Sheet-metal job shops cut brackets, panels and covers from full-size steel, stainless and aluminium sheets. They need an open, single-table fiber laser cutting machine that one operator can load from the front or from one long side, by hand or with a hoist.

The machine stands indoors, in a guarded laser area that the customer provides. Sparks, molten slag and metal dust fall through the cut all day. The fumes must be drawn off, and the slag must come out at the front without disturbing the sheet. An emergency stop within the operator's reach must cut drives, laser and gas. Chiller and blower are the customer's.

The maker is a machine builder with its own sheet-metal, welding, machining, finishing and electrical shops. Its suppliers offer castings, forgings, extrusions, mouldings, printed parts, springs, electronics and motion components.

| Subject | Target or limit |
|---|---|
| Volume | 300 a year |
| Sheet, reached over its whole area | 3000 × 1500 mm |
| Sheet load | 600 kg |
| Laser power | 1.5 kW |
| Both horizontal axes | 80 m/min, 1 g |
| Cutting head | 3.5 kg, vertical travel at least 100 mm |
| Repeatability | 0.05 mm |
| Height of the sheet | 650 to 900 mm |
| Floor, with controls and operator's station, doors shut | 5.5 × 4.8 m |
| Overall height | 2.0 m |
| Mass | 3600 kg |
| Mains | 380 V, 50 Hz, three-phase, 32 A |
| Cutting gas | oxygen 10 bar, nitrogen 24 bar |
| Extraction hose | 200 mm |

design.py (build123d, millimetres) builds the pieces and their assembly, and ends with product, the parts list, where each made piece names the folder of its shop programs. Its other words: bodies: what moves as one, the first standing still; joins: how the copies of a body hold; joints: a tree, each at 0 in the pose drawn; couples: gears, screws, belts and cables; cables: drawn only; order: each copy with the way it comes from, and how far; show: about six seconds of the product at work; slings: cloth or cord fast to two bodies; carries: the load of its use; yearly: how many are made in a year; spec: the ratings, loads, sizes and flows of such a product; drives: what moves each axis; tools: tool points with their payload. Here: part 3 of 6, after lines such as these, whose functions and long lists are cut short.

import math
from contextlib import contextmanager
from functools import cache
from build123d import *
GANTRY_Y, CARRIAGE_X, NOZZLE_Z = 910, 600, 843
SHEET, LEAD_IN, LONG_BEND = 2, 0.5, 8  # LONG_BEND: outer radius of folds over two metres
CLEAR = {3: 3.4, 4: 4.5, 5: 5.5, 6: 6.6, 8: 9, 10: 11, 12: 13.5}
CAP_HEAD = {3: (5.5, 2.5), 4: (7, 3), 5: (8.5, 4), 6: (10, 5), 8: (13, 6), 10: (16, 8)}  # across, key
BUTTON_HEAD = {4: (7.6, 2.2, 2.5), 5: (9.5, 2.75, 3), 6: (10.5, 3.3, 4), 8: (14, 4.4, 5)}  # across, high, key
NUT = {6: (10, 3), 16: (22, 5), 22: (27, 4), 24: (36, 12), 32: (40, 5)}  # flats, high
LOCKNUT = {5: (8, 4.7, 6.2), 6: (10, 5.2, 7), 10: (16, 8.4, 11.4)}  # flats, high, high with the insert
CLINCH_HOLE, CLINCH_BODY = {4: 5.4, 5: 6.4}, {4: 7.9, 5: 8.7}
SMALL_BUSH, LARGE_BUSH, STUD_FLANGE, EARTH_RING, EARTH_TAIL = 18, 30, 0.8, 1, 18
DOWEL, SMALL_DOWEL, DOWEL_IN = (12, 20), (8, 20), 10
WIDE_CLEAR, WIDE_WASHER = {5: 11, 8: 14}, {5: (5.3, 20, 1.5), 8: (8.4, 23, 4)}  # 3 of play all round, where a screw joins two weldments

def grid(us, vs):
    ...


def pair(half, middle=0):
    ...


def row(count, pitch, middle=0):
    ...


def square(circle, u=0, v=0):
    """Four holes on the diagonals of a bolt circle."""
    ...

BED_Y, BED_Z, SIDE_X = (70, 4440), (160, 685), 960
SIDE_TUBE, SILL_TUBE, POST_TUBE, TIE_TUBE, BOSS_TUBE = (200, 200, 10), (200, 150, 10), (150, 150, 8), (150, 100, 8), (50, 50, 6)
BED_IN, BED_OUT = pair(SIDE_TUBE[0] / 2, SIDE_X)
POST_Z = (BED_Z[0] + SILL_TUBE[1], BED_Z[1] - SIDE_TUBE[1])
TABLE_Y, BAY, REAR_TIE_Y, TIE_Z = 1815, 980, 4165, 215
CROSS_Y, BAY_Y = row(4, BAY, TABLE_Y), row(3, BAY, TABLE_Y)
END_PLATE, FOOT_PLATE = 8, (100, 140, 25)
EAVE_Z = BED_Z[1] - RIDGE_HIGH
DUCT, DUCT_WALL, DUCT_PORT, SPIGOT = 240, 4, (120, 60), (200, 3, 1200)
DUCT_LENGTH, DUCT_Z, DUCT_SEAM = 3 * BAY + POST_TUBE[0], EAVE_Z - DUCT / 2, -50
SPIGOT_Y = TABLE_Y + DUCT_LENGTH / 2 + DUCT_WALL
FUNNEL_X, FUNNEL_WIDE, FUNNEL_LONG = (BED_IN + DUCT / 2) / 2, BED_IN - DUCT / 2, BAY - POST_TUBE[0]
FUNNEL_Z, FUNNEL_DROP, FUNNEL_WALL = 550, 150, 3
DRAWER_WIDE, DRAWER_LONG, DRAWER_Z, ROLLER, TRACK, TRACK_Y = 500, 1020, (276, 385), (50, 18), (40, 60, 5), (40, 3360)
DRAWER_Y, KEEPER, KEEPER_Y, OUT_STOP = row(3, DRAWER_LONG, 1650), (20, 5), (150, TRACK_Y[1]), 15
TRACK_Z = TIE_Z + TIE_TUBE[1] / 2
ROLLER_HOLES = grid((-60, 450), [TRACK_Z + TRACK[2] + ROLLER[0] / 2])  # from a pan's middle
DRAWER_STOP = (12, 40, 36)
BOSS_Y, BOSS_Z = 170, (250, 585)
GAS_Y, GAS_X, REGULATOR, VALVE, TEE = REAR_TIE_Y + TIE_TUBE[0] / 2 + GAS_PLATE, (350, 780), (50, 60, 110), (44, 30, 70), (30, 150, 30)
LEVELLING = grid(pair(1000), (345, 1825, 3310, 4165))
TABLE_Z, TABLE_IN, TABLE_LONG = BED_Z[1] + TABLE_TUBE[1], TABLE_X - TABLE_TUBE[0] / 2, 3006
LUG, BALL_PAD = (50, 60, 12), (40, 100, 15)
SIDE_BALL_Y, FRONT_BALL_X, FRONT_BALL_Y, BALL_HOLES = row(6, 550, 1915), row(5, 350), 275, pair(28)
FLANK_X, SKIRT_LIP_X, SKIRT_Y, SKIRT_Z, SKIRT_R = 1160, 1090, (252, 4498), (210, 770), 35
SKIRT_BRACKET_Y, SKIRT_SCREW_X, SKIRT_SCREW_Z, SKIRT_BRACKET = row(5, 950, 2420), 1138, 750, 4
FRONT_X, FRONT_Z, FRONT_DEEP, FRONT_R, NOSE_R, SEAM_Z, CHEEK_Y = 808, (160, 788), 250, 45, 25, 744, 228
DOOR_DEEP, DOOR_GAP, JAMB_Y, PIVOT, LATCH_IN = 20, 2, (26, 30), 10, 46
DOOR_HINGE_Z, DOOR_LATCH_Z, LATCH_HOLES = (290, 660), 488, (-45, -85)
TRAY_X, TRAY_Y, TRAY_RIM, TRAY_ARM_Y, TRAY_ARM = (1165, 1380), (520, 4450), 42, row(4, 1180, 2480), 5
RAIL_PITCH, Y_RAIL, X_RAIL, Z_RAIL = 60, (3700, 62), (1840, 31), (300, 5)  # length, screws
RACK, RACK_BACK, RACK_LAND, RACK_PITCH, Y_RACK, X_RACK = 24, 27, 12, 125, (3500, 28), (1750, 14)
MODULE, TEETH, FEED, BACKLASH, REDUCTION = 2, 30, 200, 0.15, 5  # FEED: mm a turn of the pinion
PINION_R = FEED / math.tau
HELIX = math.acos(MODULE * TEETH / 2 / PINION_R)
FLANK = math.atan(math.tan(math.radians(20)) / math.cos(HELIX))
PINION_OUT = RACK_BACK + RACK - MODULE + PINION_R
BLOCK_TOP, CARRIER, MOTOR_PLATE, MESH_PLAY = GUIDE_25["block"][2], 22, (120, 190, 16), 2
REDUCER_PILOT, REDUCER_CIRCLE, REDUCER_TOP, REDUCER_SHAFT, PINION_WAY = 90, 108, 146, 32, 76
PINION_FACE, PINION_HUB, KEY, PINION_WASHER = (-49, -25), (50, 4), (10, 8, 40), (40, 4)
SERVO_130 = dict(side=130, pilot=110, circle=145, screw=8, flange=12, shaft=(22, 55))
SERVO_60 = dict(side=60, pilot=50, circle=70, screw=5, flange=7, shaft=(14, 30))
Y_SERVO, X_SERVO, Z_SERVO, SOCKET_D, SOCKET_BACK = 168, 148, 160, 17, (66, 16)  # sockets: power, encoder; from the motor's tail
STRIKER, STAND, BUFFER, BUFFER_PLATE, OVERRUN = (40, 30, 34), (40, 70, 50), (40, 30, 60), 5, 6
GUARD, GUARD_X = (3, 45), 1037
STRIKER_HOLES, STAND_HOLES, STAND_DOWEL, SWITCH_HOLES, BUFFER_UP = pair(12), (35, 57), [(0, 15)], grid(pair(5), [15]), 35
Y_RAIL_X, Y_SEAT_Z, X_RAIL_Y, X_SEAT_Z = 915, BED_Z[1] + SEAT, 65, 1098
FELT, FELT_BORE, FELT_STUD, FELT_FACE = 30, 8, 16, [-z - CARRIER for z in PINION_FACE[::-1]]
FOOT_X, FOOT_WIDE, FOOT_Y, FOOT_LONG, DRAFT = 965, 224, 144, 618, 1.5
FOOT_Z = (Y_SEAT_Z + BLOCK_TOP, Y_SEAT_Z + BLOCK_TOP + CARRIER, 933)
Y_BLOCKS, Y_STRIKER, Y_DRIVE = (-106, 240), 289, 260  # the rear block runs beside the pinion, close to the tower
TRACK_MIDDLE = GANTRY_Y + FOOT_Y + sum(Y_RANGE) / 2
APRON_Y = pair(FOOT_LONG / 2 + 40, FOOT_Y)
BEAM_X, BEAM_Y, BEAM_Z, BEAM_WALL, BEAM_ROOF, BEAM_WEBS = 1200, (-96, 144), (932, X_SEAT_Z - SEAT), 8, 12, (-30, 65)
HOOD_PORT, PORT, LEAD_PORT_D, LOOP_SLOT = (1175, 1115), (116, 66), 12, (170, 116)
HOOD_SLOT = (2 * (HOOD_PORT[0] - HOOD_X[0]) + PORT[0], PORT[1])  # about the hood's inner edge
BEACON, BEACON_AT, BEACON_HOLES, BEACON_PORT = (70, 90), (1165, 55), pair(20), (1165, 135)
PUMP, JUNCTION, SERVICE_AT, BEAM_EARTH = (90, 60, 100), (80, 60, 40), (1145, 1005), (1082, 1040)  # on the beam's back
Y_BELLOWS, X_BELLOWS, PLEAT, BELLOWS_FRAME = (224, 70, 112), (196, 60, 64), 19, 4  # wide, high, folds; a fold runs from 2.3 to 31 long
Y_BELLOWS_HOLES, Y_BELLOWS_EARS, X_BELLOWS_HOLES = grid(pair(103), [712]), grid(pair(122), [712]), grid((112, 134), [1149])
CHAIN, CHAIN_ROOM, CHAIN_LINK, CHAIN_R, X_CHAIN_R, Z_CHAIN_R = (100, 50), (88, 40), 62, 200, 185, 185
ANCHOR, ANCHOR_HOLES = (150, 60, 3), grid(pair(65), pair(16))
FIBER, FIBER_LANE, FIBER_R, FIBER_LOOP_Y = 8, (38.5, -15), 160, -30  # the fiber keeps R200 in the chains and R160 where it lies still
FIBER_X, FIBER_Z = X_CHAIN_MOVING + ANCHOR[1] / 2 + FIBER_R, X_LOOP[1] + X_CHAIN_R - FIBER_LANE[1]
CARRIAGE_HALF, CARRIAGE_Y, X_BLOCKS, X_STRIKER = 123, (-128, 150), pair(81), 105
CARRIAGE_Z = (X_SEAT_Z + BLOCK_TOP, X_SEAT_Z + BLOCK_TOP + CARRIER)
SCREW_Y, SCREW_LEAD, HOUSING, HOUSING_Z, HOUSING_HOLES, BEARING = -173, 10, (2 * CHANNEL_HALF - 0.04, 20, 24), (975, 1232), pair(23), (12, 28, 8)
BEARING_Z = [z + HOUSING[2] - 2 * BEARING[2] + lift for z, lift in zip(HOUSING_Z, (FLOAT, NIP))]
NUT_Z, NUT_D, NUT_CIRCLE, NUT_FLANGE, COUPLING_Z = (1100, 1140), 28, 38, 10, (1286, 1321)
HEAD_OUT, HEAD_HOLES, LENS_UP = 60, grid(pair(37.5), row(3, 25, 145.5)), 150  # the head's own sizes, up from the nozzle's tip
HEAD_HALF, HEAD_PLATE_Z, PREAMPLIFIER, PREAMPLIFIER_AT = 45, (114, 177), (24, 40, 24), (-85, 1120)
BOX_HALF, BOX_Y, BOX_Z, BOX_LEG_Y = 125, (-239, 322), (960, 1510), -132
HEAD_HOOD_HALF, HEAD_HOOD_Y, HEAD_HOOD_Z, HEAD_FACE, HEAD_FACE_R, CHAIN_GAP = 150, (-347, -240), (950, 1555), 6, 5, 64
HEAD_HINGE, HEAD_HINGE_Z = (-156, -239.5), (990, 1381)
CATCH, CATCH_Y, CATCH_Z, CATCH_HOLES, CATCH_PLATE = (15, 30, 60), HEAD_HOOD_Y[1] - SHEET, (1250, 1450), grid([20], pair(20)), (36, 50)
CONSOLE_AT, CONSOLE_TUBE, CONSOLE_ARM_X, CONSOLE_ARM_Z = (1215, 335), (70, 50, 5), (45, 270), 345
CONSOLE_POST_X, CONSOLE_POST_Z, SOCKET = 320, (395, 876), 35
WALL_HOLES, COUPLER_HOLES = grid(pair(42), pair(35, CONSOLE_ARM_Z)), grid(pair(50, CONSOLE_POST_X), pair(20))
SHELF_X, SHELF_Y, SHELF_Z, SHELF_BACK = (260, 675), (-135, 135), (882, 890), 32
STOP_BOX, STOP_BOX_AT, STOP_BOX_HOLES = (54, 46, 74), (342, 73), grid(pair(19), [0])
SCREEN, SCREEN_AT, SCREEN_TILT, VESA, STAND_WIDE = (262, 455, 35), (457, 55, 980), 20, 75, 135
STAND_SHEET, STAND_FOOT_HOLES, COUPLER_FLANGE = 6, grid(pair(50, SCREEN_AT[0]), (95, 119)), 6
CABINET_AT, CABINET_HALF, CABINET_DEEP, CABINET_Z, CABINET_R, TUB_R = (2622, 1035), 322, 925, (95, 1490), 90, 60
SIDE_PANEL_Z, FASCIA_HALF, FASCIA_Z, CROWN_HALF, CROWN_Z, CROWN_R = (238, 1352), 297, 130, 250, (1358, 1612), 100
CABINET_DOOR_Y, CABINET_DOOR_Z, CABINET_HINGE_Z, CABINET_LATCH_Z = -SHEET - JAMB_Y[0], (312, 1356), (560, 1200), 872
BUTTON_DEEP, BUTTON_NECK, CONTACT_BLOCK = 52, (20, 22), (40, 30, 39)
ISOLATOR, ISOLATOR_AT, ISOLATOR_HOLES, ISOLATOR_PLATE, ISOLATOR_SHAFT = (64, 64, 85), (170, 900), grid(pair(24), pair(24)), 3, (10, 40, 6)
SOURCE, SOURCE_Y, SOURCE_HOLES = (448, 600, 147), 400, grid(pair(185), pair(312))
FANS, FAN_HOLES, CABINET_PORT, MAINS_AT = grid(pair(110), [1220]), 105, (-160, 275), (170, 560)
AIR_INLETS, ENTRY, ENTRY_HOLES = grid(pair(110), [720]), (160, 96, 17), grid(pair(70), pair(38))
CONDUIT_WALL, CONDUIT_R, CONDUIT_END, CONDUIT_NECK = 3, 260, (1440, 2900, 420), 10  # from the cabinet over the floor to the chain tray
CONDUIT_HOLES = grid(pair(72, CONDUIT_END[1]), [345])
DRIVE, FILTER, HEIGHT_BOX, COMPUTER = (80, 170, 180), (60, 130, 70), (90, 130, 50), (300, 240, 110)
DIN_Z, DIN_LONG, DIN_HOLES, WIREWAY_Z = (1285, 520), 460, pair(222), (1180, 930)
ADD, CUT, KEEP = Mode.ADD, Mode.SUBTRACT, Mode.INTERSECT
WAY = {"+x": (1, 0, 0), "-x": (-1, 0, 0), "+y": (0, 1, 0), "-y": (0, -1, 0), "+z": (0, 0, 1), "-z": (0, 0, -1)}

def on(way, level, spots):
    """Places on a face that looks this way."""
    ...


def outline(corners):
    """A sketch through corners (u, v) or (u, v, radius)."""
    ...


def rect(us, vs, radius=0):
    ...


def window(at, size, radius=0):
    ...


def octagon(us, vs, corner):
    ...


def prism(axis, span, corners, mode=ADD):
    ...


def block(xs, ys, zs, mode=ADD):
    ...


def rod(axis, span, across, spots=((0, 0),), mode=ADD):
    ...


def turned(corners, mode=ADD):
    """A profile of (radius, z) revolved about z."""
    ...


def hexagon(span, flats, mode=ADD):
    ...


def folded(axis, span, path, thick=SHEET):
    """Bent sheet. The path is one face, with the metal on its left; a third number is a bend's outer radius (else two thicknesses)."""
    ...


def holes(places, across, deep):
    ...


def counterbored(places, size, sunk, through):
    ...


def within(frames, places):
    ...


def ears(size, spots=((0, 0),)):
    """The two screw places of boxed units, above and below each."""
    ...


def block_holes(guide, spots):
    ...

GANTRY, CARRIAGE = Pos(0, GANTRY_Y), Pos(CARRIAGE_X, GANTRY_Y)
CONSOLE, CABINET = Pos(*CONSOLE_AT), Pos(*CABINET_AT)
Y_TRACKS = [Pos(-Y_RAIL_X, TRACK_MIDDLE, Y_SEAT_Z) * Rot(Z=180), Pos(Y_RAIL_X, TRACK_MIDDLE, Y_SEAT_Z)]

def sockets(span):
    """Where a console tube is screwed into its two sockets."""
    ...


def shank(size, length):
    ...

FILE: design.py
def make_button_screw(size, length):
    across, high, key = BUTTON_HEAD[size]
    with BuildPart() as p:
        turned([(0, high), (0.62 * key, high), (0.44 * across, 0.45 * high), (across / 2, 0.15 * high), (across / 2, 0), *shank(size, length)])
        hexagon((0.3 * high, high), key, CUT)
    return p.part


def make_tapping_screw(length):
    with BuildPart() as p:
        turned([(0, 3.4), (2.6, 3.4), (4, 2), (4, 0), (2.1, 0), (2.1, 3.4 - length), (0.4, -length), (0, -length)])
        block(pair(2), pair(0.5), (1.5, 4), CUT)
        block(pair(0.5), pair(2), (1.5, 4), CUT)
    return p.part


def make_set_screw():
    with BuildPart() as p:
        turned([(0, 0), *shank(6, 25)])
        hexagon((-4, 0), 3, CUT)
    return p.part


def make_nut(size):
    with BuildPart() as p:
        hexagon((0, NUT[size][1]), NUT[size][0])
        Hole(size / 2)
    return p.part


def make_locknut(size):
    flats, high, top = LOCKNUT[size]
    with BuildPart() as p:
        hexagon((0, high), flats)
        turned([(0, high), (0.47 * flats, high), (0.4 * flats, top), (0, top)])
        Hole(size / 2)
    return p.part


def make_clinch_nut(size):
    bore, neck, rim = size / 2, CLINCH_HOLE[size] / 2, CLINCH_BODY[size] / 2
    with BuildPart() as p:
        turned([(bore, -0.9), (neck, -0.9), (neck, 0), (rim, 0), (rim, 2), (bore, 2)])
    return p.part


def make_bearing_locknut():
    with BuildPart() as p:
        turned(rect((BEARING[0] / 2, 11), (0, 8)))
        with Locations((0, 0, 4)), PolarLocations(11, 4):
            Box(4, 3, 8, mode=CUT)
    return p.part


def make_clinch_stud():
    with BuildPart() as p:
        turned([(0, 0), (2.5, 0), (2.5, 11.4), (1.9, 12), (0, 12)])
    return p.part


def make_weld_stud():
    with BuildPart() as p:
        turned([(0, 0), (3.25, 0), (3.25, STUD_FLANGE), (2.5, STUD_FLANGE), (2.5, 10), (0, 10)])
    return p.part


def make_ring_terminal():
    with BuildPart() as p:
        rod("z", (0, EARTH_RING), 10)
        block(pair(2), (-10, 0), (0, EARTH_RING))
        rod("y", (-EARTH_TAIL, -7), 5.5, [(0, 3)])
        Hole(2.65)
    return p.part


def make_ring(bore, across, high):
    with BuildPart() as p:
        turned(rect((bore / 2, across / 2), (0, high)))
    return p.part


def make_dowel(across, long):
    with BuildPart() as p:
        rod("z", (0, long), across)
        chamfer(p.edges().filter_by(GeomType.CIRCLE), across / 10)
    return p.part


def make_standoff(size, length, stud, deep):
    with BuildPart() as p:
        hexagon((0, length), CAP_HEAD[size][0])
        rod("z", (-stud, 0), size)
        holes([Pos(0, 0, length)], size, deep)
    return p.part


def make_key():
    with BuildPart() as p:
        with BuildSketch(Plane.YZ.offset(REDUCER_SHAFT / 2 - 5)):
            with Locations((0, -24)):
                SlotOverall(KEY[2], KEY[0], rotation=90)
        extrude(amount=KEY[1])
    return p.part


# ======== Bought units
def make_rail(guide, size):
    (wide, high), (through, sunk, deep), waist = guide["rail"], guide["sunk"], guide["rail"][0] * 0.14
    half = [(wide / 2, 0), (wide / 2, 0.25 * high), (wide / 2 - waist, 0.4 * high), (wide / 2 - waist, 0.58 * high), (wide / 2, 0.72 * high), (wide / 2, 0.9 * high), (wide / 2 - 1.5, high)]
    spots = on("+z", high, grid([0], row(size[1], RAIL_PITCH)))
    with BuildPart() as p:
        prism("y", pair(size[0] / 2), half + [(-x, z) for x, z in half[::-1]])
        if spots:
            holes(spots, through, high)
            holes(spots, sunk, deep)
    return p.part


def make_guide_block(guide):
    wide, long, high = guide["block"]
    with BuildPart() as p:
        block(pair(wide / 2), pair(0.35 * long), (guide["under"], high))
        block(pair(wide / 2 - 0.5), pair(long / 2), (guide["under"], high - 1))  # end caps with wipers
        rod("y", (long / 2, long / 2 + guide["nipple"][0]), guide["nipple"][0], [(0, guide["nipple"][1])])  # oil fitting
        with Locations((0.03, 0, 0.03), (-0.03, 0, -0.02)):
            add(make_rail(guide, (long + 2, 0)), mode=CUT)
        holes(on("+z", high, block_holes(guide, [(0, 0)])), guide["screw"], guide["deep"])
    return p.part


def tooth_half(out):
    """Half a rack tooth's thickness, this far outside the pitch line."""
    return FEED / TEETH / 4 - BACKLASH / 2 - out * math.tan(FLANK)


def make_rack(size):
    pitch, line, lean = FEED / TEETH, RACK - MODULE, RACK * math.tan(HELIX)
    count = round(size[0] / pitch / 2) * 2
    teeth = [(line + out, y - lean / 2 + side * tooth_half(out)) for y in row(count, pitch) for side, out in ((-1, -1.25 * MODULE), (-1, MODULE), (1, MODULE), (1, -1.25 * MODULE))]
    with BuildPart() as p:
        extrude(outline([(0, teeth[-1][1]), (0, teeth[0][1]), *teeth]), math.hypot(RACK, lean), dir=Vector(0, lean, RACK).normalized())
        counterbored(on("+z", RACK, grid([8], row(size[1], RACK_PITCH))), 6, 7, RACK)
    return p.part


@cache
def make_pinion():
    base, (low, top) = PINION_R * math.cos(FLANK), PINION_FACE
    mesh = RACK_LAND + RACK / 2 - BLOCK_TOP - CARRIER

    def flank(tooth, side, radius):
        angle = math.acos(min(base / radius, 1))
        turn = tooth * math.tau / TEETH + side * (tooth_half(0) / PINION_R + math.tan(FLANK) - FLANK - math.tan(angle) + angle)
        return (radius * math.cos(turn), radius * math.sin(turn))

    radii = [PINION_R + k * MODULE for k in (-1.25, -0.6, 0.2, 1)]
    section = outline([flank(k, side, r) for k in range(TEETH) for side in (-1, 1) for r in radii[::-side]])
    with BuildPart() as p:
        loft([Pos(0, 0, z) * Rot(Z=math.degrees((mesh - z) * math.tan(HELIX) / PINION_R)) * section for z in (low, (low + top) / 2, top)])
        rod("z", (top, PINION_HUB[1]), PINION_HUB[0])
        rod("z", (low, PINION_HUB[1]), REDUCER_SHAFT, mode=CUT)
        block((0, REDUCER_SHAFT / 2 + 3.3), pair(KEY[0] / 2), (low, PINION_HUB[1]), CUT)  # DIN 6885
    return p.part


def make_reducer_housing():
    side = SERVO_130["side"]
    with BuildPart() as p:
        turned([(0, 8), (REDUCER_PILOT / 2 - 0.02, 8), (REDUCER_PILOT / 2 - 0.02, MOTOR_PLATE[2]), (60, MOTOR_PLATE[2]), (60, 102), (0, 102)])
        prism("z", (102, REDUCER_TOP), octagon(pair(side / 2), pair(side / 2), 7))
        turned([(0, 8), (20.05, 8), (20.05, 50), (48, 50), (48, 82), (22.05, 82), (22.05, REDUCER_TOP - 6), (SERVO_130["pilot"] / 2, REDUCER_TOP - 6), (SERVO_130["pilot"] / 2, REDUCER_TOP), (0, REDUCER_TOP)], CUT)
        holes(on("-z", MOTOR_PLATE[2], square(REDUCER_CIRCLE)), 8, 16)
        holes(on("+z", REDUCER_TOP, square(SERVO_130["circle"])), 8, 16)
    return p.part


def make_reducer_output():
    end, r = PINION_FACE[0] + 1, REDUCER_SHAFT / 2
    with BuildPart() as p:
        turned([(0, end), (r - 1, end), (r, end + 1), (r, PINION_HUB[1]), (20, PINION_HUB[1]), (20, 50.1), (46, 50.1), (46, 72), (0, 72)])
        add(make_key(), mode=CUT)
        holes(on("-z", end, [(0, 0)]), 10, 24)
    return p.part


def make_reducer_input():
    r, floor = SERVO_130["shaft"][0] / 2, REDUCER_TOP - SERVO_130["shaft"][1] - 2
    with BuildPart() as p:
        turned([(0, 72.1), (26, 72.1), (26, 81.9), (22, 81.9), (22, 136), (r, 136), (r, floor), (0, floor)])
        block((0, 23), pair(1), (110, 136), CUT)  # slit of the clamp hub
    return p.part


def make_servo(frame, length):
    half, waist, cap = frame["side"] / 2, frame["side"] * 0.31, length - 34
    with BuildPart() as p:
        rod("z", (-3, 0), frame["pilot"] - 0.04)
        prism("z", (0, frame["flange"]), octagon(pair(half), pair(half), half / 10))
        prism("z", (frame["flange"], cap), octagon(pair(half), pair(half), waist))
        prism("z", (cap, length), [(u, v, 3) for u, v in octagon(pair(0.9 * half), pair(0.9 * half), 0.9 * waist)])  # encoder cap
        rod("x", (0.8 * half, half + 10), SOCKET_D, [(0, length - back) for back in SOCKET_BACK])
        turned([(0, -3), (frame["shaft"][0] / 2 + 0.05, -3), (frame["shaft"][0] / 2 + 0.05, 19.9), (half / 2 + 0.5, 19.9), (half / 2 + 0.5, cap - 14.9), (0, cap - 14.9)], CUT)
        holes(on("+z", frame["flange"], square(frame["circle"])), CLEAR[frame["screw"]], frame["flange"])
    return p.part


def make_rotor(frame, length):
    across, out = frame["shaft"]
    with BuildPart() as p:
        turned([(0, -out), (across / 2 - 1, -out), (across / 2, 1 - out), (across / 2, 20), (frame["side"] / 4, 20), (frame["side"] / 4, length - 49), (0, length - 49)])
    return p.part


def make_motor_plug():
    with BuildPart() as p:
        turned([(0, 9), (SOCKET_D / 2, 9), (SOCKET_D / 2, 0), (11, 0), (11, 12), (9.5, 12), (9.5, 32, 4), (0, 32)])
        rod("x", (0, 30), 15, [(0, 22)])
    return p.part


def make_ball_screw():
    (foot, head), r = BEARING_Z, BEARING[0] / 2
    with BuildPart() as p:
        turned([(0, foot - 10), (r - 0.5, foot - 10), (r, foot - 9.5), (r, foot + BEARING[2]), (8, foot + BEARING[2]), (8, head), (r, head), (r, head + 36), (5, head + 36), (5, head + 60), (0, head + 60)])
    return p.part


def make_ball_nut():
    with BuildPart() as p:
        turned([(8.05, -47), (NUT_D / 2 - 0.01, -47), (NUT_D / 2 - 0.01, 0), (24, 0), (24, NUT_FLANGE), (8.05, NUT_FLANGE)])
        block(pair(30), pair(20), pair(50), KEEP)
        holes(on("+z", NUT_FLANGE, square(NUT_CIRCLE)), CLEAR[5], NUT_FLANGE)
    return p.part


def make_coupling():
    high, r = COUPLING_Z[1] - COUPLING_Z[0], SERVO_60["shaft"][0] / 2
    with BuildPart() as p:
        turned([(5, 0), (16, 0), (16, 13), (14, 13), (14, high - 13), (16, high - 13), (16, high), (r, high), (r, high / 2), (5, high / 2)])
        for zs in ((0, 12), (high - 12, high)):
            block((0, 17), pair(0.6), zs, CUT)
    return p.part


def make_cutting_head():
    """Nozzle cone, window drawer, focus unit, collimator and QBH socket, about the optical axis."""
    with BuildPart() as p:
        turned([(0, 28), (21, 28), (27, 51), (0, 51)])
        prism("z", (51, 203), [(-32, 32), (-32, -24), (-24, -32), (24, -32), (32, -24), (32, 32)])
        prism("z", (203, 255), octagon(pair(28), pair(28), 6))
        turned([(0, 255), (22.5, 255), (22.5, 317, 1.5), (18, 317), (18, 331), (14, 345), (0, 345)])
        prism("x", pair(22), [(-32, 114), (-39, 130), (-39, 186), (-32, 198)])
        rod("y", (-42, -39), 40, [(0, 155)])
        block(pair(29), (-35, -20), (90, 108))
        rod("y", (-46, -35), 12, grid(pair(22), [99]))
        block(pair(32), (32, HEAD_OUT - 12), HEAD_PLATE_Z)
        prism("y", (HEAD_OUT - 12, HEAD_OUT), rect(pair(HEAD_HALF), HEAD_PLATE_Z, 4))
        holes(on("-y", HEAD_OUT - 12, HEAD_HOLES), CLEAR[5], 12)
        holes(on("-y", HEAD_OUT - 12, HEAD_HOLES), 9, 7)
        block((32, 57), pair(11), (72, 95))
        rod("z", (95, 113), 15, [(47, 0)])  # gas inlet
        block((-46, -32), pair(11), (67, 79))
        rod("z", (79, 87), 6, [(-40, 0)])  # height sensor socket
        rod("z", (255, 271), 10, grid(pair(20), [19]))  # water
        turned([(0, 28), (8, 28), (15, 90), (15, LENS_UP - 20), (19.05, LENS_UP - 20), (19.05, LENS_UP + 20), (15, LENS_UP + 20), (15, 250), (5, 305), (8, 305), (8, 345), (0, 345)], CUT)
    return p.part


def make_focus_lens():
    with BuildPart() as p:
        turned([(0, -3), (15, -1.5), (15, -8), (19, -8), (19, 8), (15, 8), (15, 1.5), (0, 3)])
    return p.part


def make_ceramic_ring():
    with BuildPart() as p:
        turned([(4, 14), (20, 14), (21, 15), (21, 28), (8, 28)])
        with Locations((0, 0, 20)), PolarLocations(22, 12):
            Cylinder(2, 12, mode=CUT)
    return p.part


def make_nozzle():
    with BuildPart() as p:
        turned([(0.75, 0), (2.5, 0), (14, 8), (14, 11), (12, 11), (12, 14), (4, 14)])
    return p.part


def make_fiber_plug():
    with BuildPart() as p:
        turned([(0, -40), (8, -40), (8, 0), (14, 0), (14, 70), (6, 110), (0, 110)])
    return p.part


def make_bellows(size, length, floor, ends):
    """Fabric folds on a U section, between two end frames. Each of ends is a frame's screw holes and their diameter."""
    wide, high, folds = size

    def section(inset, band):
        x, z = wide / 2 - inset, high - inset
        return [(x, 0), (x, z), (-x, z), (-x, 0), (band - x, 0), (band - x, z - band), (x - band, z - band), (x - band, 0)]

    ridge, valley = outline(section(0, 1.5)), outline(section(PLEAT - 1.5, 1.5))
    with BuildPart() as p:
        for y, (spots, across) in zip((BELLOWS_FRAME, length), ends):
            with BuildSketch(Plane.XZ.offset(-y)):
                add(outline(section(0, PLEAT)))
                for u, z in [(u, z) for u, z in spots if abs(u) > wide / 2]:
                    add(outline(rect(sorted((math.copysign(wide / 2 - 1, u), u + math.copysign(10, u))), pair(9, z - floor))))
                with Locations(*[(u, z - floor) for u, z in spots]):
                    Circle(across / 2, mode=CUT)
        extrude(amount=BELLOWS_FRAME)
        loft([Plane.XZ.offset(-y) * (valley if k % 2 else ridge) for k, y in enumerate(row(2 * folds + 1, (length - 2 * BELLOWS_FRAME) / folds / 2, length / 2))], ruled=True, clean=False)
    return p.part


def make_chain(radius, first, second):
    """A closed cable chain: a half turn about z, and two runs along x, at -y and at +y."""
    def band(half, zs, mode):
        with BuildSketch(Plane.XY.offset(zs[0])) as sketch:
            Circle(radius + half)
            Circle(radius - half, mode=CUT)
            Rectangle(2 * radius, 4 * radius, align=(Align.MIN, Align.CENTER), mode=CUT)
            for y, run in zip(pair(radius), (first, second)):
                add(outline(rect((0, run), pair(half, y))))
        extrude(sketch.sketch, zs[1] - zs[0], dir=WAY["+z"], mode=mode)

    links = round(math.pi * radius / CHAIN_LINK)
    seams = [Rot(Z=180 * k / links) * Pos(0, radius) for k in range(1, links)]
    seams += [Pos(x, y) for y, run in zip(pair(radius), (first, second)) for x in range(2, int(run) - ANCHOR[1], CHAIN_LINK)]
    with BuildPart() as p:
        band(CHAIN[1] / 2, pair(CHAIN[0] / 2), ADD)
        band(CHAIN_ROOM[1] / 2, pair(CHAIN_ROOM[0] / 2), CUT)
        with Locations(*within(seams, [Pos(0, y) for y in pair(CHAIN[1] / 2)])):
            Box(1.5, 2, CHAIN[0], mode=CUT)
    return p.part


def make_chain_anchor():
    """The cables leave toward -y and are tied to its comb."""
    with BuildPart() as p:
        prism("z", (0, ANCHOR[2]), window((0, 0), ANCHOR, 4))
        for x in pair(CHAIN[0] / 2 + 1.5):
            block(pair(1.5, x), pair(ANCHOR[1] / 2), (0, CHAIN[1] - 4))
        with Locations(*grid(row(8, 11), [-ANCHOR[1] / 2])):
            Box(6, 14, ANCHOR[2], align=(Align.CENTER, Align.MAX, Align.MIN))
        holes(on("+z", ANCHOR[2], ANCHOR_HOLES), CLEAR[5], ANCHOR[2])
    return p.part


def make_levelling_foot():
    with BuildPart() as p:
        turned([(0, 0), (48, 0), (48, 12), (20, 36), (12, 36), (12, 165), (0, 165)])
        hexagon((36, 52), 30)
    return p.part


def make_ball_unit():
    with BuildPart() as p:
        prism("z", (0, 2), [(0, -52, 7), (25, 0, 20), (0, 52, 7), (-25, 0, 20)])
        turned([(0, 2), (20, 2), (19, 20, 5), (12, 23), (0, 23)])
        with Locations((0, 0, 18.5)):
            Sphere(12.5)
        holes(on("+z", 2, grid([0], BALL_HOLES)), CLEAR[5], 2)
    return p.part


def make_buffer():
    with BuildPart() as p:
        prism("z", (0, BUFFER[2]), window((0, 0), BUFFER, 3))
        counterbored([Pos(0, 0, BUFFER[2])], 8, BUFFER[2] - BUFFER_PLATE, BUFFER[2])
    return p.part


def make_limit_switch():
    with BuildPart() as p:
        prism("x", pair(9), [(-9, 0), (22, 0), (22, 10), (9, 10), (9, 18), (-9, 18)])
        holes(on("+z", 10, SWITCH_HOLES), CLEAR[3], 10)
    return p.part


def make_roller():
    with BuildPart() as p:
        turned([(0, ROLLER[1] + 1), (ROLLER[0] / 2, ROLLER[1] + 1, 1), (ROLLER[0] / 2, 1, 1), (9, 1), (9, 0), *shank(10, 14)])
    return p.part


def make_hinge_eye():
    back = JAMB_Y[0] - PIVOT
    with BuildPart() as p:
        rod("z", (-20, 0), 13)
        block(pair(4), (0, back), (-20, 0))
        rod("y", (back, back + 12), 6, [(0, -10)])
        rod("z", (-20, 0), 6.1, mode=CUT)
    return p.part


def make_hinge_pin():
    with BuildPart() as p:
        block(pair(5), (SHEET - PIVOT, 6), (0.05, 24))
        turned([(0, 1), (3, 1), (3, -20.05), (4.5, -20.05), (4.5, -22), (0, -22)])
    return p.part


def make_latch_body():
    with BuildPart() as p:
        prism("z", (0, 7), rect(pair(17), (-100, 26), 14))
        fillet(p.edges().group_by(Axis.Z)[-1], 3)
        rod("z", (0.1 - JAMB_Y[1], 0), 22)
        rod("z", (-JAMB_Y[1], 7), 12.1, mode=CUT)
        holes(on("-z", 0, grid([0], LATCH_HOLES)), 4, 6.5)
    return p.part


def make_latch_lever():
    with BuildPart() as p:
        prism("z", (7.1, 12), rect(pair(9), (-88, 14), 8))
        rod("z", (-JAMB_Y[1], 8), 12)
        block(pair(4), pair(4), (-JAMB_Y[1] - 2.8, -JAMB_Y[1]))
        holes(on("-z", -JAMB_Y[1] - 2.8, [(0, 0)]), 5, 12)
    return p.part


def make_latch_cam():
    with BuildPart() as p:
        prism("z", (-3, 0), rect((-10, 42), pair(10), 6))
        prism("x", (-10, 42), [(-10, -3), (10, -3), (10, -2), (5, 0), (-5, 0), (-10, -2)], KEEP)  # ramps draw the door onto its cushion
        block(pair(4.1), pair(4.1), (-3, 0), CUT)
    return p.part


def make_door_cushion():
    """The door's rim presses it in by a third."""
    with BuildPart() as p:
        block(pair(8), pair(100), (0, 1.5 * (JAMB_Y[0] - DOOR_DEEP)))
    return p.part

def make_hood_catch():
    with BuildPart() as p:
        block((-CATCH[0], 0), (2, CATCH[1]), pair(CATCH[2] / 2))
        for x in pair(4, -CATCH[0] / 2):
            block(pair(1, x), (0, 2), pair(20))  # floating poles
        holes(on("+x", 0, CATCH_HOLES), 4, 8)
    return p.part


def make_pull():
    with BuildPart() as p:
        prism("z", (0, 10), window((0, 0), (34, 126), 14))
        prism("z", (2, 10), window((0, 0), (22, 70), 8), CUT)
        holes(on("-z", 0, grid([0], pair(45))), 4, 8)
    return p.part


def make_barrel_hinge_pin():
    with BuildPart() as p:
        turned([(0, -28), (5, -28, 2), (5, 0), (2.45, 0), (2.45, 17), (1.5, 18), (0, 18)])
        block((0, 24), (BOX_Y[0] + SHEET - HEAD_HINGE[1], 5.5), (-25, -1))
    return p.part


def make_barrel_hinge_cap():
    with BuildPart() as p:
        turned([(0, 28), (5, 28, 2), (5, 0), (2.5, 0), (2.5, 20), (0, 20)])
        block((3.7, -HEAD_HOOD_HALF - HEAD_HINGE[0]), (-16, -1), (1, 25))
    return p.part


def make_beacon():
    r, high = BEACON[0] / 2, BEACON[1]
    with BuildPart() as p:
        turned([(0, 0), (r, 0), (r, 18), (r - 2, 18), (r - 2, high, r - 4), (0, high)])
        holes(on("-z", 0, grid(BEACON_HOLES, [0])), 4, 10)
    return p.part


def make_bulkhead(size, bore, length):
    """A hose bulkhead or a cable gland; the thread points to -z."""
    with BuildPart() as p:
        hexagon((0, 6), NUT[size][0])
        rod("z", (-length, 22), size)
        Hole(bore / 2)
    return p.part


def button_cap():
    turned([(0, 16), (21, 16, 7), (21, 7), (14, 7), (14, 0), (0, 0)])


def make_push_button():
    with BuildPart() as p:
        button_cap()
        rod("z", (-12, 0), 22)
        rod("z", (-BUTTON_NECK[1], 0), BUTTON_NECK[0])
    return p.part


def make_contact_block():
    with BuildPart() as p:
        prism("z", (-BUTTON_DEEP, CONTACT_BLOCK[2] - BUTTON_DEEP), window((0, 0), CONTACT_BLOCK, 2))
        rod("z", (-BUTTON_NECK[1], 0), BUTTON_NECK[0], mode=CUT)
    return p.part


def make_stop_box():
    with BuildPart() as p:
        prism("y", pair(STOP_BOX[1] / 2), rect(pair(STOP_BOX[0] / 2), (0, STOP_BOX[2]), 4))
        rod("z", (-16, 0), 15)  # gland
        holes(on("-z", 0, STOP_BOX_HOLES), 4, 14)
    return p.part


def make_stop_box_button():
    with BuildPart() as p:
        button_cap()
    return p.part


def make_isolator():
    with BuildPart() as p:
        prism("z", (0, ISOLATOR[2]), window((0, 0), ISOLATOR, 4))
        rod("z", (0, ISOLATOR_SHAFT[1]), ISOLATOR_SHAFT[0] + 0.1, mode=CUT)
        holes(on("-z", 0, ISOLATOR_HOLES), 4, 10)
    return p.part


def make_isolator_shaft():
    across, deep, flats = ISOLATOR_SHAFT
    with BuildPart() as p:
        rod("z", (0, deep), across)
        block(pair(flats / 2), pair(flats / 2), (-16, 0))
    return p.part


def make_isolator_plate():
    with BuildPart() as p:
        prism("z", (0, ISOLATOR_PLATE), window((0, 0), ISOLATOR, 4))
        rod("z", (0, ISOLATOR_PLATE), ISOLATOR_SHAFT[0], mode=CUT)
        holes(on("+z", ISOLATOR_PLATE, ISOLATOR_HOLES), CLEAR[4], ISOLATOR_PLATE)
    return p.part


def make_isolator_handle():
    with BuildPart() as p:
        rod("z", (ISOLATOR_PLATE + 0.2, 16), 54)
        prism("z", (16, 34), window((0, 0), (12, 52), 5))
        rod("x", pair(6), 8, grid(pair(14), [25]), CUT)  # for padlocks
        block(pair(ISOLATOR_SHAFT[2] / 2), pair(ISOLATOR_SHAFT[2] / 2), (0, 16 - SHEET), CUT)
    return p.part


def make_edge_trim(size, radius):
    """A rubber lip round a cable port in sheet."""
    lip = min(2, radius / 6)
    with BuildPart() as p:
        for zs, grow, mode in (((-SHEET - 2, 2), lip, ADD), ((-SHEET, 0), 3, CUT), ((-SHEET, 0), 0, ADD), ((-SHEET - 2, 2), -3, CUT)):
            with BuildSketch(Plane.XY.offset(zs[0])):
                RectangleRounded(size[0] + 2 * grow, size[1] + 2 * grow, radius + grow) if size else Circle(radius + grow)
            extrude(amount=zs[1] - zs[0], mode=mode)
    return p.part


def make_slot_trim():
    with BuildPart() as p:
        add(make_edge_trim(HOOD_SLOT, 12))
        split(bisect_by=Plane.YZ)
    return p.part


def make_fiber_clip():
    out = CARRIAGE_HALF - FIBER_X
    with BuildPart() as p:
        prism("z", (0, 2), window((0, 0), (20, 20), 2))
        prism("x", pair(3), [(-6, 0), (6, 0), (6, out + 6, 5), (-6, out + 6, 5)])
        rod("x", pair(3), FIBER + 0.2, [(0, out)], CUT)
        block(pair(3), pair(2.5), (out, out + 6), CUT)
    return p.part


def make_cable_bush(hole):
    bore, seat = hole / 2 - 1.5, hole / 2 + 0.3
    with BuildPart() as p:
        turned([(bore, 2), (hole / 2 + 3, 2, 1), (hole / 2 + 3, 0), (seat, 0), (seat, -10), (seat - 1, -12), (bore, -12)])
    return p.part


def make_cable_entry():
    with BuildPart() as p:
        prism("z", (0, ENTRY[2]), window((0, 0), ENTRY, 6))
        prism("z", (0, ENTRY[2]), window((0, 0), (100, 56), 3), CUT)  # filled by split inserts that grip each cable
        holes(on("+z", ENTRY[2], ENTRY_HOLES), CLEAR[5], ENTRY[2])
    return p.part


def conduit_way():
    """Points and directions: out of the cable entry, down to the floor, round to the bed and up to the tray."""
    floor, ahead, across, up = PORT[1] / 2, Vector(WAY["+y"]), Vector(WAY["-x"]), Vector(WAY["+z"])
    start, end = (CABINET * Pos(CABINET_PORT[0], CABINET_DEEP + ENTRY[2], CABINET_PORT[1])).position, Vector(CONDUIT_END)

    def step(way, rise):
        """Two arcs: how far they lead, and the direction between them."""
        angle = math.acos(1 - abs(rise) / 2 / CONDUIT_R)
        return way * 2 * CONDUIT_R * math.sin(angle) + up * rise, way * math.cos(angle) + up * math.copysign(math.sin(angle), rise)

    (down, falling), (climb, rising) = step(ahead, floor - start.Z), step(across, end.Z - floor)
    first, corner, last = start + ahead * CONDUIT_NECK, Vector(start.X, end.Y, floor), end - across * CONDUIT_NECK
    return [(start, ahead), (first, ahead), (first + down / 2, falling), (first + down, ahead), (corner - ahead * CONDUIT_R, ahead),
            (corner + across * CONDUIT_R, across), (last - climb, across), (last - climb / 2, rising), (last, across), (end, across)]


def make_floor_conduit():
    """A steel hose that bears a man's tread, with a flange at the cabinet and a foot at the tray."""
    way, wall, (x, y, z) = conduit_way(), CONDUIT_WALL, CONDUIT_END
    mouth, under = Plane(way[0][0], WAY["-x"], WAY["+y"]), z - PORT[1] / 2
    bore = outline(window((0, 0), (PORT[0] - 2 * wall, PORT[1] - 2 * wall), 5))
    with BuildPart() as p:
        with BuildLine():
            for (a, heading), (b, next_heading) in zip(way, way[1:]):
                Line(a, b) if heading == next_heading else TangentArc(a, b, tangent=heading)
        with BuildSketch(mouth):
            RectangleRounded(*PORT, 5 + wall)
            add(bore, mode=CUT)
        sweep()
        with BuildSketch(mouth):
            RectangleRounded(*ENTRY[:2], 6)
            add(bore, mode=CUT)
            with Locations(*ENTRY_HOLES):
                Circle(CLEAR[5] / 2, mode=CUT)
        extrude(amount=wall)
        folded("y", pair(85, y), [(TRAY_X[1] + wall, CONDUIT_HOLES[0][1] - 15), (TRAY_X[1] + wall, under + 1 - wall), (x + CONDUIT_NECK - 2, under + 1 - wall)], wall)
        holes(on("-x", TRAY_X[1], CONDUIT_HOLES), CLEAR[5], wall)
    return p.part


def cased(size, radius=3):
    """A boxed unit on z = 0, with a screw ear above and below."""
    prism("z", (0, size[2]), window((0, 0), size, radius))
    prism("z", (0, 2), window((0, 0), (min(size[0] - 8, 50), size[1] + 36), 4))
    holes(on("+z", 2, ears(size)), CLEAR[5], 2)


def make_servo_drive():
    wide, high, deep = DRIVE
    with BuildPart() as p:
        cased(DRIVE)
        for x in row(4, 6, 26):
            block(pair(1.5, x), pair(high), (20, deep - 40), CUT)  # heat sink
        for at, size in (((-22, 25), (14, 70)), ((-22, -50), (14, 45)), ((14, 10), (16, 52)), ((14, -50), (12, 22)), ((12, 65), (38, 18))):
            prism("z", (deep, deep + 8), window(at, size))  # mains, motor, command, encoder, display
    return p.part


def make_control_box(size):
    with BuildPart() as p:
        cased(size)
        for y in pair(size[1] / 2 - 14):
            prism("z", (size[2], size[2] + 8), window((0, y), (size[0] - 20, 14)))
    return p.part


def make_computer():
    with BuildPart() as p:
        add(make_control_box(COMPUTER))
        block(pair(COMPUTER[0]), pair(COMPUTER[1] / 2 - 6), (0, 8), CUT)  # stands on two feet
    return p.part


def make_valve(size, coil):
    with BuildPart() as p:
        cased((*size[:2], size[2] / 2))
        rod("z", (size[2] / 2, size[2]), coil)
        rod("x", pair(size[0] / 2 + 12), 16, [(0, 18)])
    return p.part


def make_gas_tee():
    with BuildPart() as p:
        cased(TEE)
        rod("x", (0, TEE[0] / 2 + 12), 16, grid(pair(60), [18]))
        rod("x", (-TEE[0] / 2 - 12, 0), 16, [(0, 18)])
    return p.part


def make_oil_pump():
    with BuildPart() as p:
        cased(PUMP, 8)
        rod("y", pair(PUMP[1] / 2), 76, [(0, PUMP[2] + 30)])  # reservoir
    return p.part


def make_small_unit(size):
    with BuildPart() as p:
        cased(size)
    return p.part


def make_felt_axle():
    (near, far), r = FELT_FACE, FELT_BORE / 2
    with BuildPart() as p:
        turned([(0, far + 3), (r + 3, far + 3), (r + 3, far), (r, far), (r, near), (r + 3, near), (r + 3, 0), *shank(6, FELT_STUD)])
        hexagon((far - 1, far + 3), 4, CUT)
    return p.part


def make_felt_wheel():
    with BuildPart() as p:
        turned(rect((FELT_BORE / 2, FELT / 2), FELT_FACE))
    return p.part


def make_din_rail():
    with BuildPart() as p:
        prism("x", pair(DIN_LONG / 2), [(-17.5, 7.5), (-17.5, 6.5), (-13.5, 6.5), (-13.5, 0), (13.5, 0), (13.5, 6.5), (17.5, 6.5), (17.5, 7.5), (12.5, 7.5), (12.5, 1), (-12.5, 1), (-12.5, 7.5)])
        holes(on("+z", 1, grid(DIN_HOLES, [0])), CLEAR[5], 1)
    return p.part


def make_din_unit(poles, pole, high, deep, toggle=False):
    """Switchgear that clips on a 35 mm rail (EN 60715)."""
    xs = pair(poles * pole / 2)
    half = [(17.5, 7.5), (17.5, 6.5), (16.7, 6.5), (17.5, 3), (high / 2, 3), (high / 2, deep - 18), (22, deep - 18), (22, deep)]
    with BuildPart() as p:
        prism("x", xs, half + [(-y, z) for y, z in half[::-1]])
        holes(on("+z", deep - 18, grid(row(poles, pole), pair(high / 2 - 7))), min(7, pole - 3), 4)
        if toggle:
            block(pair(xs[1] - 3), (0, 8), (deep, deep + 9))
    return p.part


def make_wireway():
    with BuildPart() as p:
        block(pair(205), pair(30), (0, 64))
        block(pair(205), pair(28), (2, 62), CUT)
        with Locations(*[(x, 0, 34) for x in row(27, 15)]):
            Box(8, 70, 52, mode=CUT)
        holes(on("+z", 64, grid(pair(180), [0])), 14, 2)
        holes(on("+z", 2, grid(pair(180), [0])), CLEAR[5], 2)
    return p.part


def make_laser_source():
    wide, long, high = SOURCE
    with BuildPart() as p:
        prism("y", pair(long / 2), rect(pair(wide / 2), (0, high), 3))
        block(pair(wide / 2 - 15), pair(long / 2 + 24), (0, 3))
        holes(on("+z", 3, SOURCE_HOLES), CLEAR[6], 3)
        rod("y", (long / 2, long / 2 + 30), 24, [(-130, 115), (100, 100), (150, 100), (40, 45)])  # fiber, water in and out, mains
        block((-80, -30), (long / 2, long / 2 + 8), (55, 70))  # interface socket
        for x in pair(140):
            prism("x", pair(6, x), rect((-long / 2 - 35, -long / 2 + 10), (25, high - 25), 8))
            prism("x", pair(6, x), rect((-long / 2 - 25, -long / 2), (35, high - 35)), CUT)
    return p.part


def make_fan():
    with BuildPart() as p:
        prism("z", (0, 38), window((0, 0), (120, 120), 6))
        turned(rect((24, 57), (0, 38)), CUT)
        with Locations(*[Rot(Z=k * 72) * Pos(40, 0, 19) * Rot(X=50) for k in range(5)]):
            Box(38, 2, 30)
        holes(on("-z", 0, grid(pair(FAN_HOLES / 2), pair(FAN_HOLES / 2))), 4, 10)
    return p.part


def make_air_filter():
    with BuildPart() as p:
        prism("z", (0, 14), window((0, 0), (120, 120), 6))
        with Locations((0, 0, 7)), GridLocations(24, 24, 4, 4):
            Box(22, 22, 14, mode=CUT)
        holes(on("-z", 0, grid(pair(FAN_HOLES / 2), pair(FAN_HOLES / 2))), 4, 10)
    return p.part


def make_castor():
    high, wheel = CABINET_Z[0], 75
    with BuildPart() as p:
        turned([(0, 14), (5, 14), (5, 0), (24, 0), (24, -16), (0, -16)])
        prism("x", pair(8), [(-22, -16), (22, -16), (32, wheel / 2 - high - 10), (8, wheel / 2 - high - 10)])
        for xs in ((-30, -8), (8, 30)):
            rod("x", xs, wheel, [(20, wheel / 2 - high)])
    return p.part


def socket_room(axis, span, at):
    size = CONSOLE_TUBE[:2] if axis == "z" else CONSOLE_TUBE[1::-1]
    prism(axis, span, window(at, (size[0] + 0.2, size[1]), 5), CUT)


def make_wall_joint():
    wall = FLANK_X - CONSOLE_AT[0]
    with BuildPart() as p:
        prism("x", (wall, wall + 10), window((0, 0), (106, 124), 8))
        for zs in ((-62, -44), (44, 62)):
            prism("z", zs, [(wall, -30), (30, -30, 28), (30, 30, 28), (wall, 30)])
        rod("z", pair(56), 30.1, mode=CUT)
        holes(on("+x", wall + 10, [(y, z - CONSOLE_ARM_Z) for y, z in WALL_HOLES]), CLEAR[8], 10)
        holes(on("+x", wall + 10, [(0, 0)]), 30, 10)
    return p.part


def make_swivel():
    mouth = CONSOLE_ARM_X[0] + SOCKET
    with BuildPart() as p:
        prism("z", pair(43.95), [(-32, -32, 30), (mouth, -32), (mouth, 32), (-32, 32, 30)])
        rod("z", pair(55), 30)
        socket_room("x", (CONSOLE_ARM_X[0], mouth), (0, 0))
        block((-32, mouth), pair(20), pair(20), CUT)
        holes(on("+y", 32, [(sockets(CONSOLE_ARM_X)[0], 0)]), CLEAR[5], 8)
    return p.part


def make_elbow():
    mouth, top, low, out = CONSOLE_ARM_X[1] - SOCKET, CONSOLE_POST_Z[0] + SOCKET, CONSOLE_ARM_Z - 43, CONSOLE_POST_X + 43
    with BuildPart() as p:
        prism("y", pair(32), [(mouth, low), (out - 35, low), (out, low + 35), (out, top), (out - 86, top), (out - 86, low + 98), (out - 98, low + 86), (mouth, low + 86)])
        socket_room("x", (mouth, CONSOLE_ARM_X[1]), (0, CONSOLE_ARM_Z))
        socket_room("z", (CONSOLE_POST_Z[0], top), (CONSOLE_POST_X, 0))
        prism("y", pair(18), [(mouth, low + 16), (out - 16, low + 16, 40), (out - 16, top), (out - 70, top), (out - 70, low + 70, 10), (mouth, low + 70)], CUT)
        holes(on("+y", 32, [(sockets(CONSOLE_ARM_X)[1], CONSOLE_ARM_Z), (CONSOLE_POST_X, sockets(CONSOLE_POST_Z)[0])]), CLEAR[5], 8)
    return p.part


def make_top_coupler():
    mouth = CONSOLE_POST_Z[1] - SOCKET
    with BuildPart() as p:
        prism("z", (mouth, SHELF_Z[0]), window((CONSOLE_POST_X, 0), (84, 64), 8))
        prism("z", (SHELF_Z[0] - COUPLER_FLANGE, SHELF_Z[0]), window((CONSOLE_POST_X, 0), (118, 64), 8))
        socket_room("z", (mouth, CONSOLE_POST_Z[1]), (CONSOLE_POST_X, 0))
        holes(on("+z", SHELF_Z[0], [(CONSOLE_POST_X, 0)]), 36, 10)
        holes(on("+z", SHELF_Z[0], COUPLER_HOLES), CLEAR[6], COUPLER_FLANGE)
        holes(on("+y", 32, [(CONSOLE_POST_X, sockets(CONSOLE_POST_Z)[1])]), CLEAR[5], 8)
    return p.part


def make_screen():
    with BuildPart() as p:
        prism("z", (0, SCREEN[2]), window((0, 0), SCREEN, 12))
        chamfer(p.edges().group_by(Axis.Z)[0], 8)
        prism("z", (SCREEN[2] - 2, SCREEN[2]), window((0, 0), (SCREEN[0] - 4, SCREEN[1] - 4), 10), CUT)
        holes(on("-z", 0, grid(pair(VESA / 2), pair(VESA / 2))), 4, 10)
    return p.part


def make_screen_glass():
    with BuildPart() as p:
        prism("z", (SCREEN[2] - 2, SCREEN[2]), window((0, 0), (SCREEN[0] - 4, SCREEN[1] - 4), 10))
    return p.part


def make_keyboard():
    with BuildPart() as p:
        prism("z", (0, 14), window((0, 0), (310, 125), 6))
        with Locations((0, 0, 15.5)), GridLocations(19, 19, 15, 6):
            Box(16, 16, 3)
    return p.part


def make_mouse():
    with BuildPart() as p:
        prism("z", (0, 32), window((0, 0), (62, 110), 29))
        fillet(p.edges().group_by(Axis.Z)[-1], 22)
    return p.part


# ======== Assembly: where each copy sits, on which body, and in what order it goes in
# Each screw on gantry, carriage, slide and tracks goes in with thread locker, unless it has a locknut.
PLACES, BODIES, JOINS, STEPS, ANCHORS = {}, {"bed": []}, [], [[]], {"X": [], "Y": [], "Z": []}


def approach(way, travel):
    """One straight move, or a path of several from the place outward."""
    return {"path": way} if isinstance(way, list) else {"from": WAY.get(way, way), "travel": travel}


class Body:
    """What moves as one, and the datum that its copies are placed from."""

    def __init__(self, name, datum=Pos()):
        self.name, self.datum = name, datum

    def add(self, piece, places=(Pos(),)):
        before = len(PLACES.setdefault(piece, []))
        PLACES[piece] += [self.datum * place for place in places]
        names = [f"{piece}-{k + 1}" for k in range(before, len(PLACES[piece]))]
        BODIES.setdefault(self.name, []).extend(names)
        return names

    def put(self, piece, places=(Pos(),), way=None, travel=300, along_with=()):
        """One step of the order. Without a way, the copies come in along their own z."""
        names = self.add(piece, places)
        way = way or tuple(round(v, 6) for v in Plane(self.datum * places[0]).z_dir)
        STEPS[-1].append({"put": [*names, *along_with], **approach(way, travel)})
        return names

    def screw(self, piece, places):
        return self.put(piece, places, travel=60)


@contextmanager
def group(name, way="+z", travel=600):
    """What is put in here is built on a bench first."""
    STEPS.append([])
    yield
    steps = STEPS.pop()
    STEPS[-1] += [{"group": name, "steps": steps}, {"put": ["@" + name], **approach(way, travel)}]


def join(how, copies, to):
    """Shares the copies out evenly among those that they are joined to."""
    JOINS.extend([name, to[k * len(to) // len(copies)], how] for k, name in enumerate(copies))
    return copies


bed, gantry, carriage, slide = Body("bed"), Body("gantry", GANTRY), Body("carriage", CARRIAGE), Body("Z slide", CARRIAGE)
console = Body("console", CONSOLE)
cabinet = Body("bed", CABINET)  # it stands apart on braked castors, tied to the bed by the floor conduit; one body with it
SIDES = [("Left", -1, "-x", "+x", Rot(Z=180)), ("Right", 1, "+x", "-x", Rot())]  # name, sign, outward, inward, turn
Y_BELLOWS_LONG = (GANTRY_Y + APRON_Y[0] - BED_Y[0], BED_Y[1] - GANTRY_Y - APRON_Y[1])
X_BELLOWS_LONG = (BEAM_X + CARRIAGE_X - BOX_HALF, BEAM_X - CARRIAGE_X - BOX_HALF)
Y_BELLOWS_ENDS, X_BELLOWS_ENDS = [(Y_BELLOWS_EARS, CLEAR[4]), (Y_BELLOWS_HOLES, 4)], [(X_BELLOWS_HOLES, CLEAR[5])] * 2
RACK_DRIVES = {  # the drive's place, and the sign of its track along its axis
    "Y1": (GANTRY * Pos(-Y_RAIL_X - PINION_OUT, Y_DRIVE, FOOT_Z[1]) * Rot(Z=180), -1),
    "Y2": (GANTRY * Pos(Y_RAIL_X + PINION_OUT, Y_DRIVE, FOOT_Z[1]), 1),
    "X": (CARRIAGE * Pos(0, PINION_OUT - X_RAIL_Y, CARRIAGE_Z[1]) * Rot(Z=90), -1)}
DOORS = {  # the hinged edge, the way the door runs from it, its width, hinges, latch and sill
    "left door": (Pos(-FRONT_X, 0), 1, FRONT_X - DOOR_GAP, DOOR_HINGE_Z, DOOR_LATCH_Z, FRONT_Z[0]),
    "right door": (Pos(FRONT_X, 0), -1, FRONT_X - DOOR_GAP, DOOR_HINGE_Z, DOOR_LATCH_Z, FRONT_Z[0]),
    "cabinet door": (CABINET * Pos(-CROWN_HALF, CABINET_DOOR_Y), 1, 2 * CROWN_HALF, CABINET_HINGE_Z, CABINET_LATCH_Z, CABINET_DOOR_Z[0])}
SWITCHGEAR = {"Main breaker": [-180], "Branch breaker": [-120, -60], "Control breaker": [-19, 0], "Contactor": [32, 78], "Safety relay": [124], "Power supply": [180]}
FOCUS_DRIVER_X = -120
EARTHS = {}  # where each earth wire ends


def fit_clinch_nuts(body, size, sheet, places):
    join("press", body.put(f"Clinch nut M{size}", places, travel=10), sheet)


def fit_bushes(body, size, wall, places):
    join("press", body.put(f"{size} bush", places, travel=20), wall)


def fit_dowels(body, piece, seat, places, deep=DOWEL_IN):
    """Each is pressed into its seat; what it locates is pushed on."""
    join("press", body.put(piece, within(places, [Pos(0, 0, -deep)]), travel=30), seat)


def screw_with_play(body, size, length, places):
    body.put(f"Wide washer M{size}", places, travel=20)
    body.screw(f"Button screw M{size}x{length}", within(places, [Pos(0, 0, WIDE_WASHER[size][2])]))


def fit_earth(body, name, place, fastener="Button screw M5x10"):
    """A ring terminal on bare metal, under a screw or nut that holds nothing else."""
    body.put("Ring terminal", [place], travel=15)
    body.put(fastener, [place * Pos(0, 0, EARTH_RING)], travel=15)
    EARTHS[name] = tuple((place * Pos(0, -EARTH_TAIL, 3)).position)


def weld_earth(body, name, wall, place):
    join("weld", body.put("Weld stud", [place], travel=15), wall)
    fit_earth(body, name, place * Pos(0, 0, STUD_FLANGE), "Locknut M5")


def fit_clinch_studs(body, sheet, places):
    join("press", body.put("Clinch stud", within(places, [Pos(0, 0, -SHEET)]), tuple(-Plane(places[0]).z_dir), 20), sheet)


def clinch_earth(body, name, sheet, place):
    fit_clinch_studs(body, sheet, [place])
    fit_earth(body, name, place, "Locknut M5")


def weld_bed():
    sills = [bed.put(f"{hand} sill", [Pos(side * SIDE_X, 0, BED_Z[0] + SILL_TUBE[1] / 2)])[0] for hand, side, *_ in SIDES]
    ties = bed.put("Tie", [Pos(0, y, TIE_Z) for y in (*CROSS_Y, REAR_TIE_Y)])
    beams, crosses = [], []
    for (hand, side, out, inward, turn), sill in zip(SIDES, sills):
        join("weld", ties, [sill])
        for edge, track_turn in ((-1, Rot()), (1, Rot(Z=180))):
            x = side * FUNNEL_X + edge * (DRAWER_WIDE / 2 + ROLLER[1] + TRACK[2] + 2)
            track = bed.put("Drawer track", [Pos(x, sum(TRACK_Y) / 2, TRACK_Z) * track_turn])
            stop = bed.put("Drawer stop", [Pos(x - edge * (TRACK[2] + DRAWER_STOP[0] / 2), DRAWER_Y[-1] + ROLLER_HOLES[-1][0] + ROLLER[0] / 2, TRACK_Z + TRACK[2])])
            keeper = bed.put("Track keeper", [Pos(x, sum(KEEPER_Y) / 2, TRACK_Z + TRACK[1]) * track_turn])
            join("weld", ties[:4] + stop + keeper, track)
        posts = join("weld", bed.put("Post", [Pos(side * SIDE_X, y, POST_Z[0]) for y in (*CROSS_Y, REAR_TIE_Y)]), [sill])
        beam = bed.put(f"{hand} side beam", [Pos(side * SIDE_X, 0, BED_Z[1] - SIDE_TUBE[1] / 2)])
        join("weld", posts, beam)
        beams += beam
        crosses.append(join("weld", bed.put("Cross member", [Pos(side * FUNNEL_X, y, EAVE_Z - TIE_TUBE[1] / 2) * turn for y in CROSS_Y]), beam))
        for y, way in zip(pair((BED_Y[1] - BED_Y[0] + END_PLATE) / 2, sum(BED_Y) / 2), ("-y", "+y")):
            join("weld", [sill, *beam], bed.put("Bed end plate", [Pos(side * FOOT_X, y) * turn], way))
        join("weld", bed.put("Foot plate", [Pos(x, y, BED_Z[0]) for x, y in LEVELLING if x * side > 0], "-z", 100), [sill])
        join("weld", bed.put("Cover boss", [Pos(side * (BED_IN - BOSS_TUBE[0] / 2), BOSS_Y, z) * turn for z in BOSS_Z], inward, 30), [sill, *beam])
        join("weld", join("weld", bed.put("Skirt bracket", [Pos(side * BED_OUT, y) * turn for y in SKIRT_BRACKET_Y], out), beam), [sill])
        join("weld", bed.put("Rail seat A", [Y_TRACKS[side > 0]]) + bed.put("Rail seat B", [Y_TRACKS[side > 0] * Rot(Z=180)]), beam)
        join("weld", bed.put("Rack guard", [Pos(side * GUARD_X, TRACK_MIDDLE, BED_Z[1]) * turn]), beam)
    rear_tie = bed.put("Tie", [Pos(0, REAR_TIE_Y, BED_Z[1] - TIE_TUBE[1] / 2)])
    join("weld", beams, rear_tie)
    gas_plate = bed.put("Gas plate", [Pos(0, GAS_Y)], "+y")
    join("weld", ties[4:] + rear_tie + bed.put("Gas bracket", way="+y"), gas_plate)
    with group("duct"):
        duct = bed.put("Duct", [Pos(0, TABLE_Y, DUCT_Z)])
        join("weld", bed.put("Duct floor", [Pos(0, TABLE_Y, DUCT_Z)], "-z"), duct)
        end = join("weld", bed.put("Duct end", [Pos(0, TABLE_Y - DUCT_LENGTH / 2 - DUCT_WALL, DUCT_Z)], "-y"), duct)
        outlet = join("weld", bed.put("Duct outlet", [Pos(0, TABLE_Y + DUCT_LENGTH / 2, DUCT_Z)], "+y"), duct)
        join("weld", end + outlet + duct, bed.put("Duct ridge", [Pos(0, TABLE_Y, EAVE_Z)]))
    join("weld", bed.put("Spigot", [Pos(0, SPIGOT_Y, DUCT_Z)], "+y", SPIGOT[2]), outlet)
    for (hand, side, out, inward, turn), beam, cross in zip(SIDES, beams, crosses):
        join("weld", cross, duct)
        join("weld", bed.put("Funnel side", [Pos(side * DUCT / 2, y, FUNNEL_Z) * turn for y in BAY_Y]), duct)
        join("weld", bed.put("Funnel side", [Pos(side * BED_IN, y, FUNNEL_Z) * turn * Rot(Z=180) for y in BAY_Y]), [beam])
        join("weld", bed.put("Funnel end", [Pos(side * FUNNEL_X, y - FUNNEL_LONG / 2, FUNNEL_Z) * Rot(Z=90) for y in BAY_Y]), cross[:3])
        join("weld", bed.put("Funnel end", [Pos(side * FUNNEL_X, y + FUNNEL_LONG / 2, FUNNEL_Z) * Rot(Z=-90) for y in BAY_Y]), cross[1:])
        seats = join("weld", bed.put("Table seat", [Pos(side * (TABLE_IN - LUG[0]), y, EAVE_Z) * turn for y in CROSS_Y]), cross)
        join("weld", join("weld", bed.put("Cross ridge", [Pos(0, y, EAVE_Z) * turn for y in CROSS_Y]), seats), cross)
    join("weld", bed.put("Tray arm", [Pos(0, y) for y in TRAY_ARM_Y], "+x"), sills[1:])
    post_face = SIDE_X + POST_TUBE[0] / 2
    webs = join("weld", bed.put("Console web", [Pos(post_face, y, POST_Z[0] + 6) for y in pair(26, CONSOLE_AT[1])], "+x"), posts[:1])
    join("weld", webs, bed.put("Console boss", [Pos(post_face, CONSOLE_AT[1])], "+x"))
    for piece, z in (("Thin nut M24", BED_Z[0] - FOOT_PLATE[2] - NUT[24][1]), ("Levelling foot", 0)):
        bed.put(piece, on("+z", z, LEVELLING), "-z", 170)


def fit_guide(body, rider, axis, guide, size, track, blocks, screw):
    """The two blocks are slid apart for the screws that lie under them."""
    names, long = rider.add(f"{axis} block", blocks), guide["block"][1] + 2 * guide["nipple"][0] + guide["sunk"][1]
    body.put(f"{axis} rail", [track], along_with=names)
    covered = [y for y in row(size[1], RAIL_PITCH) if any(abs(((body.datum * track).inverse() * rider.datum * place).position.Y - y) < long / 2 for place in blocks)]
    for ys in ([y for y in row(size[1], RAIL_PITCH) if y not in covered], covered):
        body.screw(screw, within([track], on("+z", guide["rail"][1] - guide["sunk"][2], grid([0], ys))))
    apart = (blocks[1].position - blocks[0].position).normalized() * long
    STEPS[-1][-1]["aside"] = {names[0]: tuple(-apart), names[1]: tuple(apart)}


def fit_rack(body, axis, size, track):
    body.put(f"{axis} rack", [track * Pos(RACK_BACK, 0, RACK_LAND)])
    body.screw("Cap screw M6x30", within([track], on("+z", RACK_LAND + RACK - 7, grid([RACK_BACK + 8], row(size[1], RACK_PITCH)))))
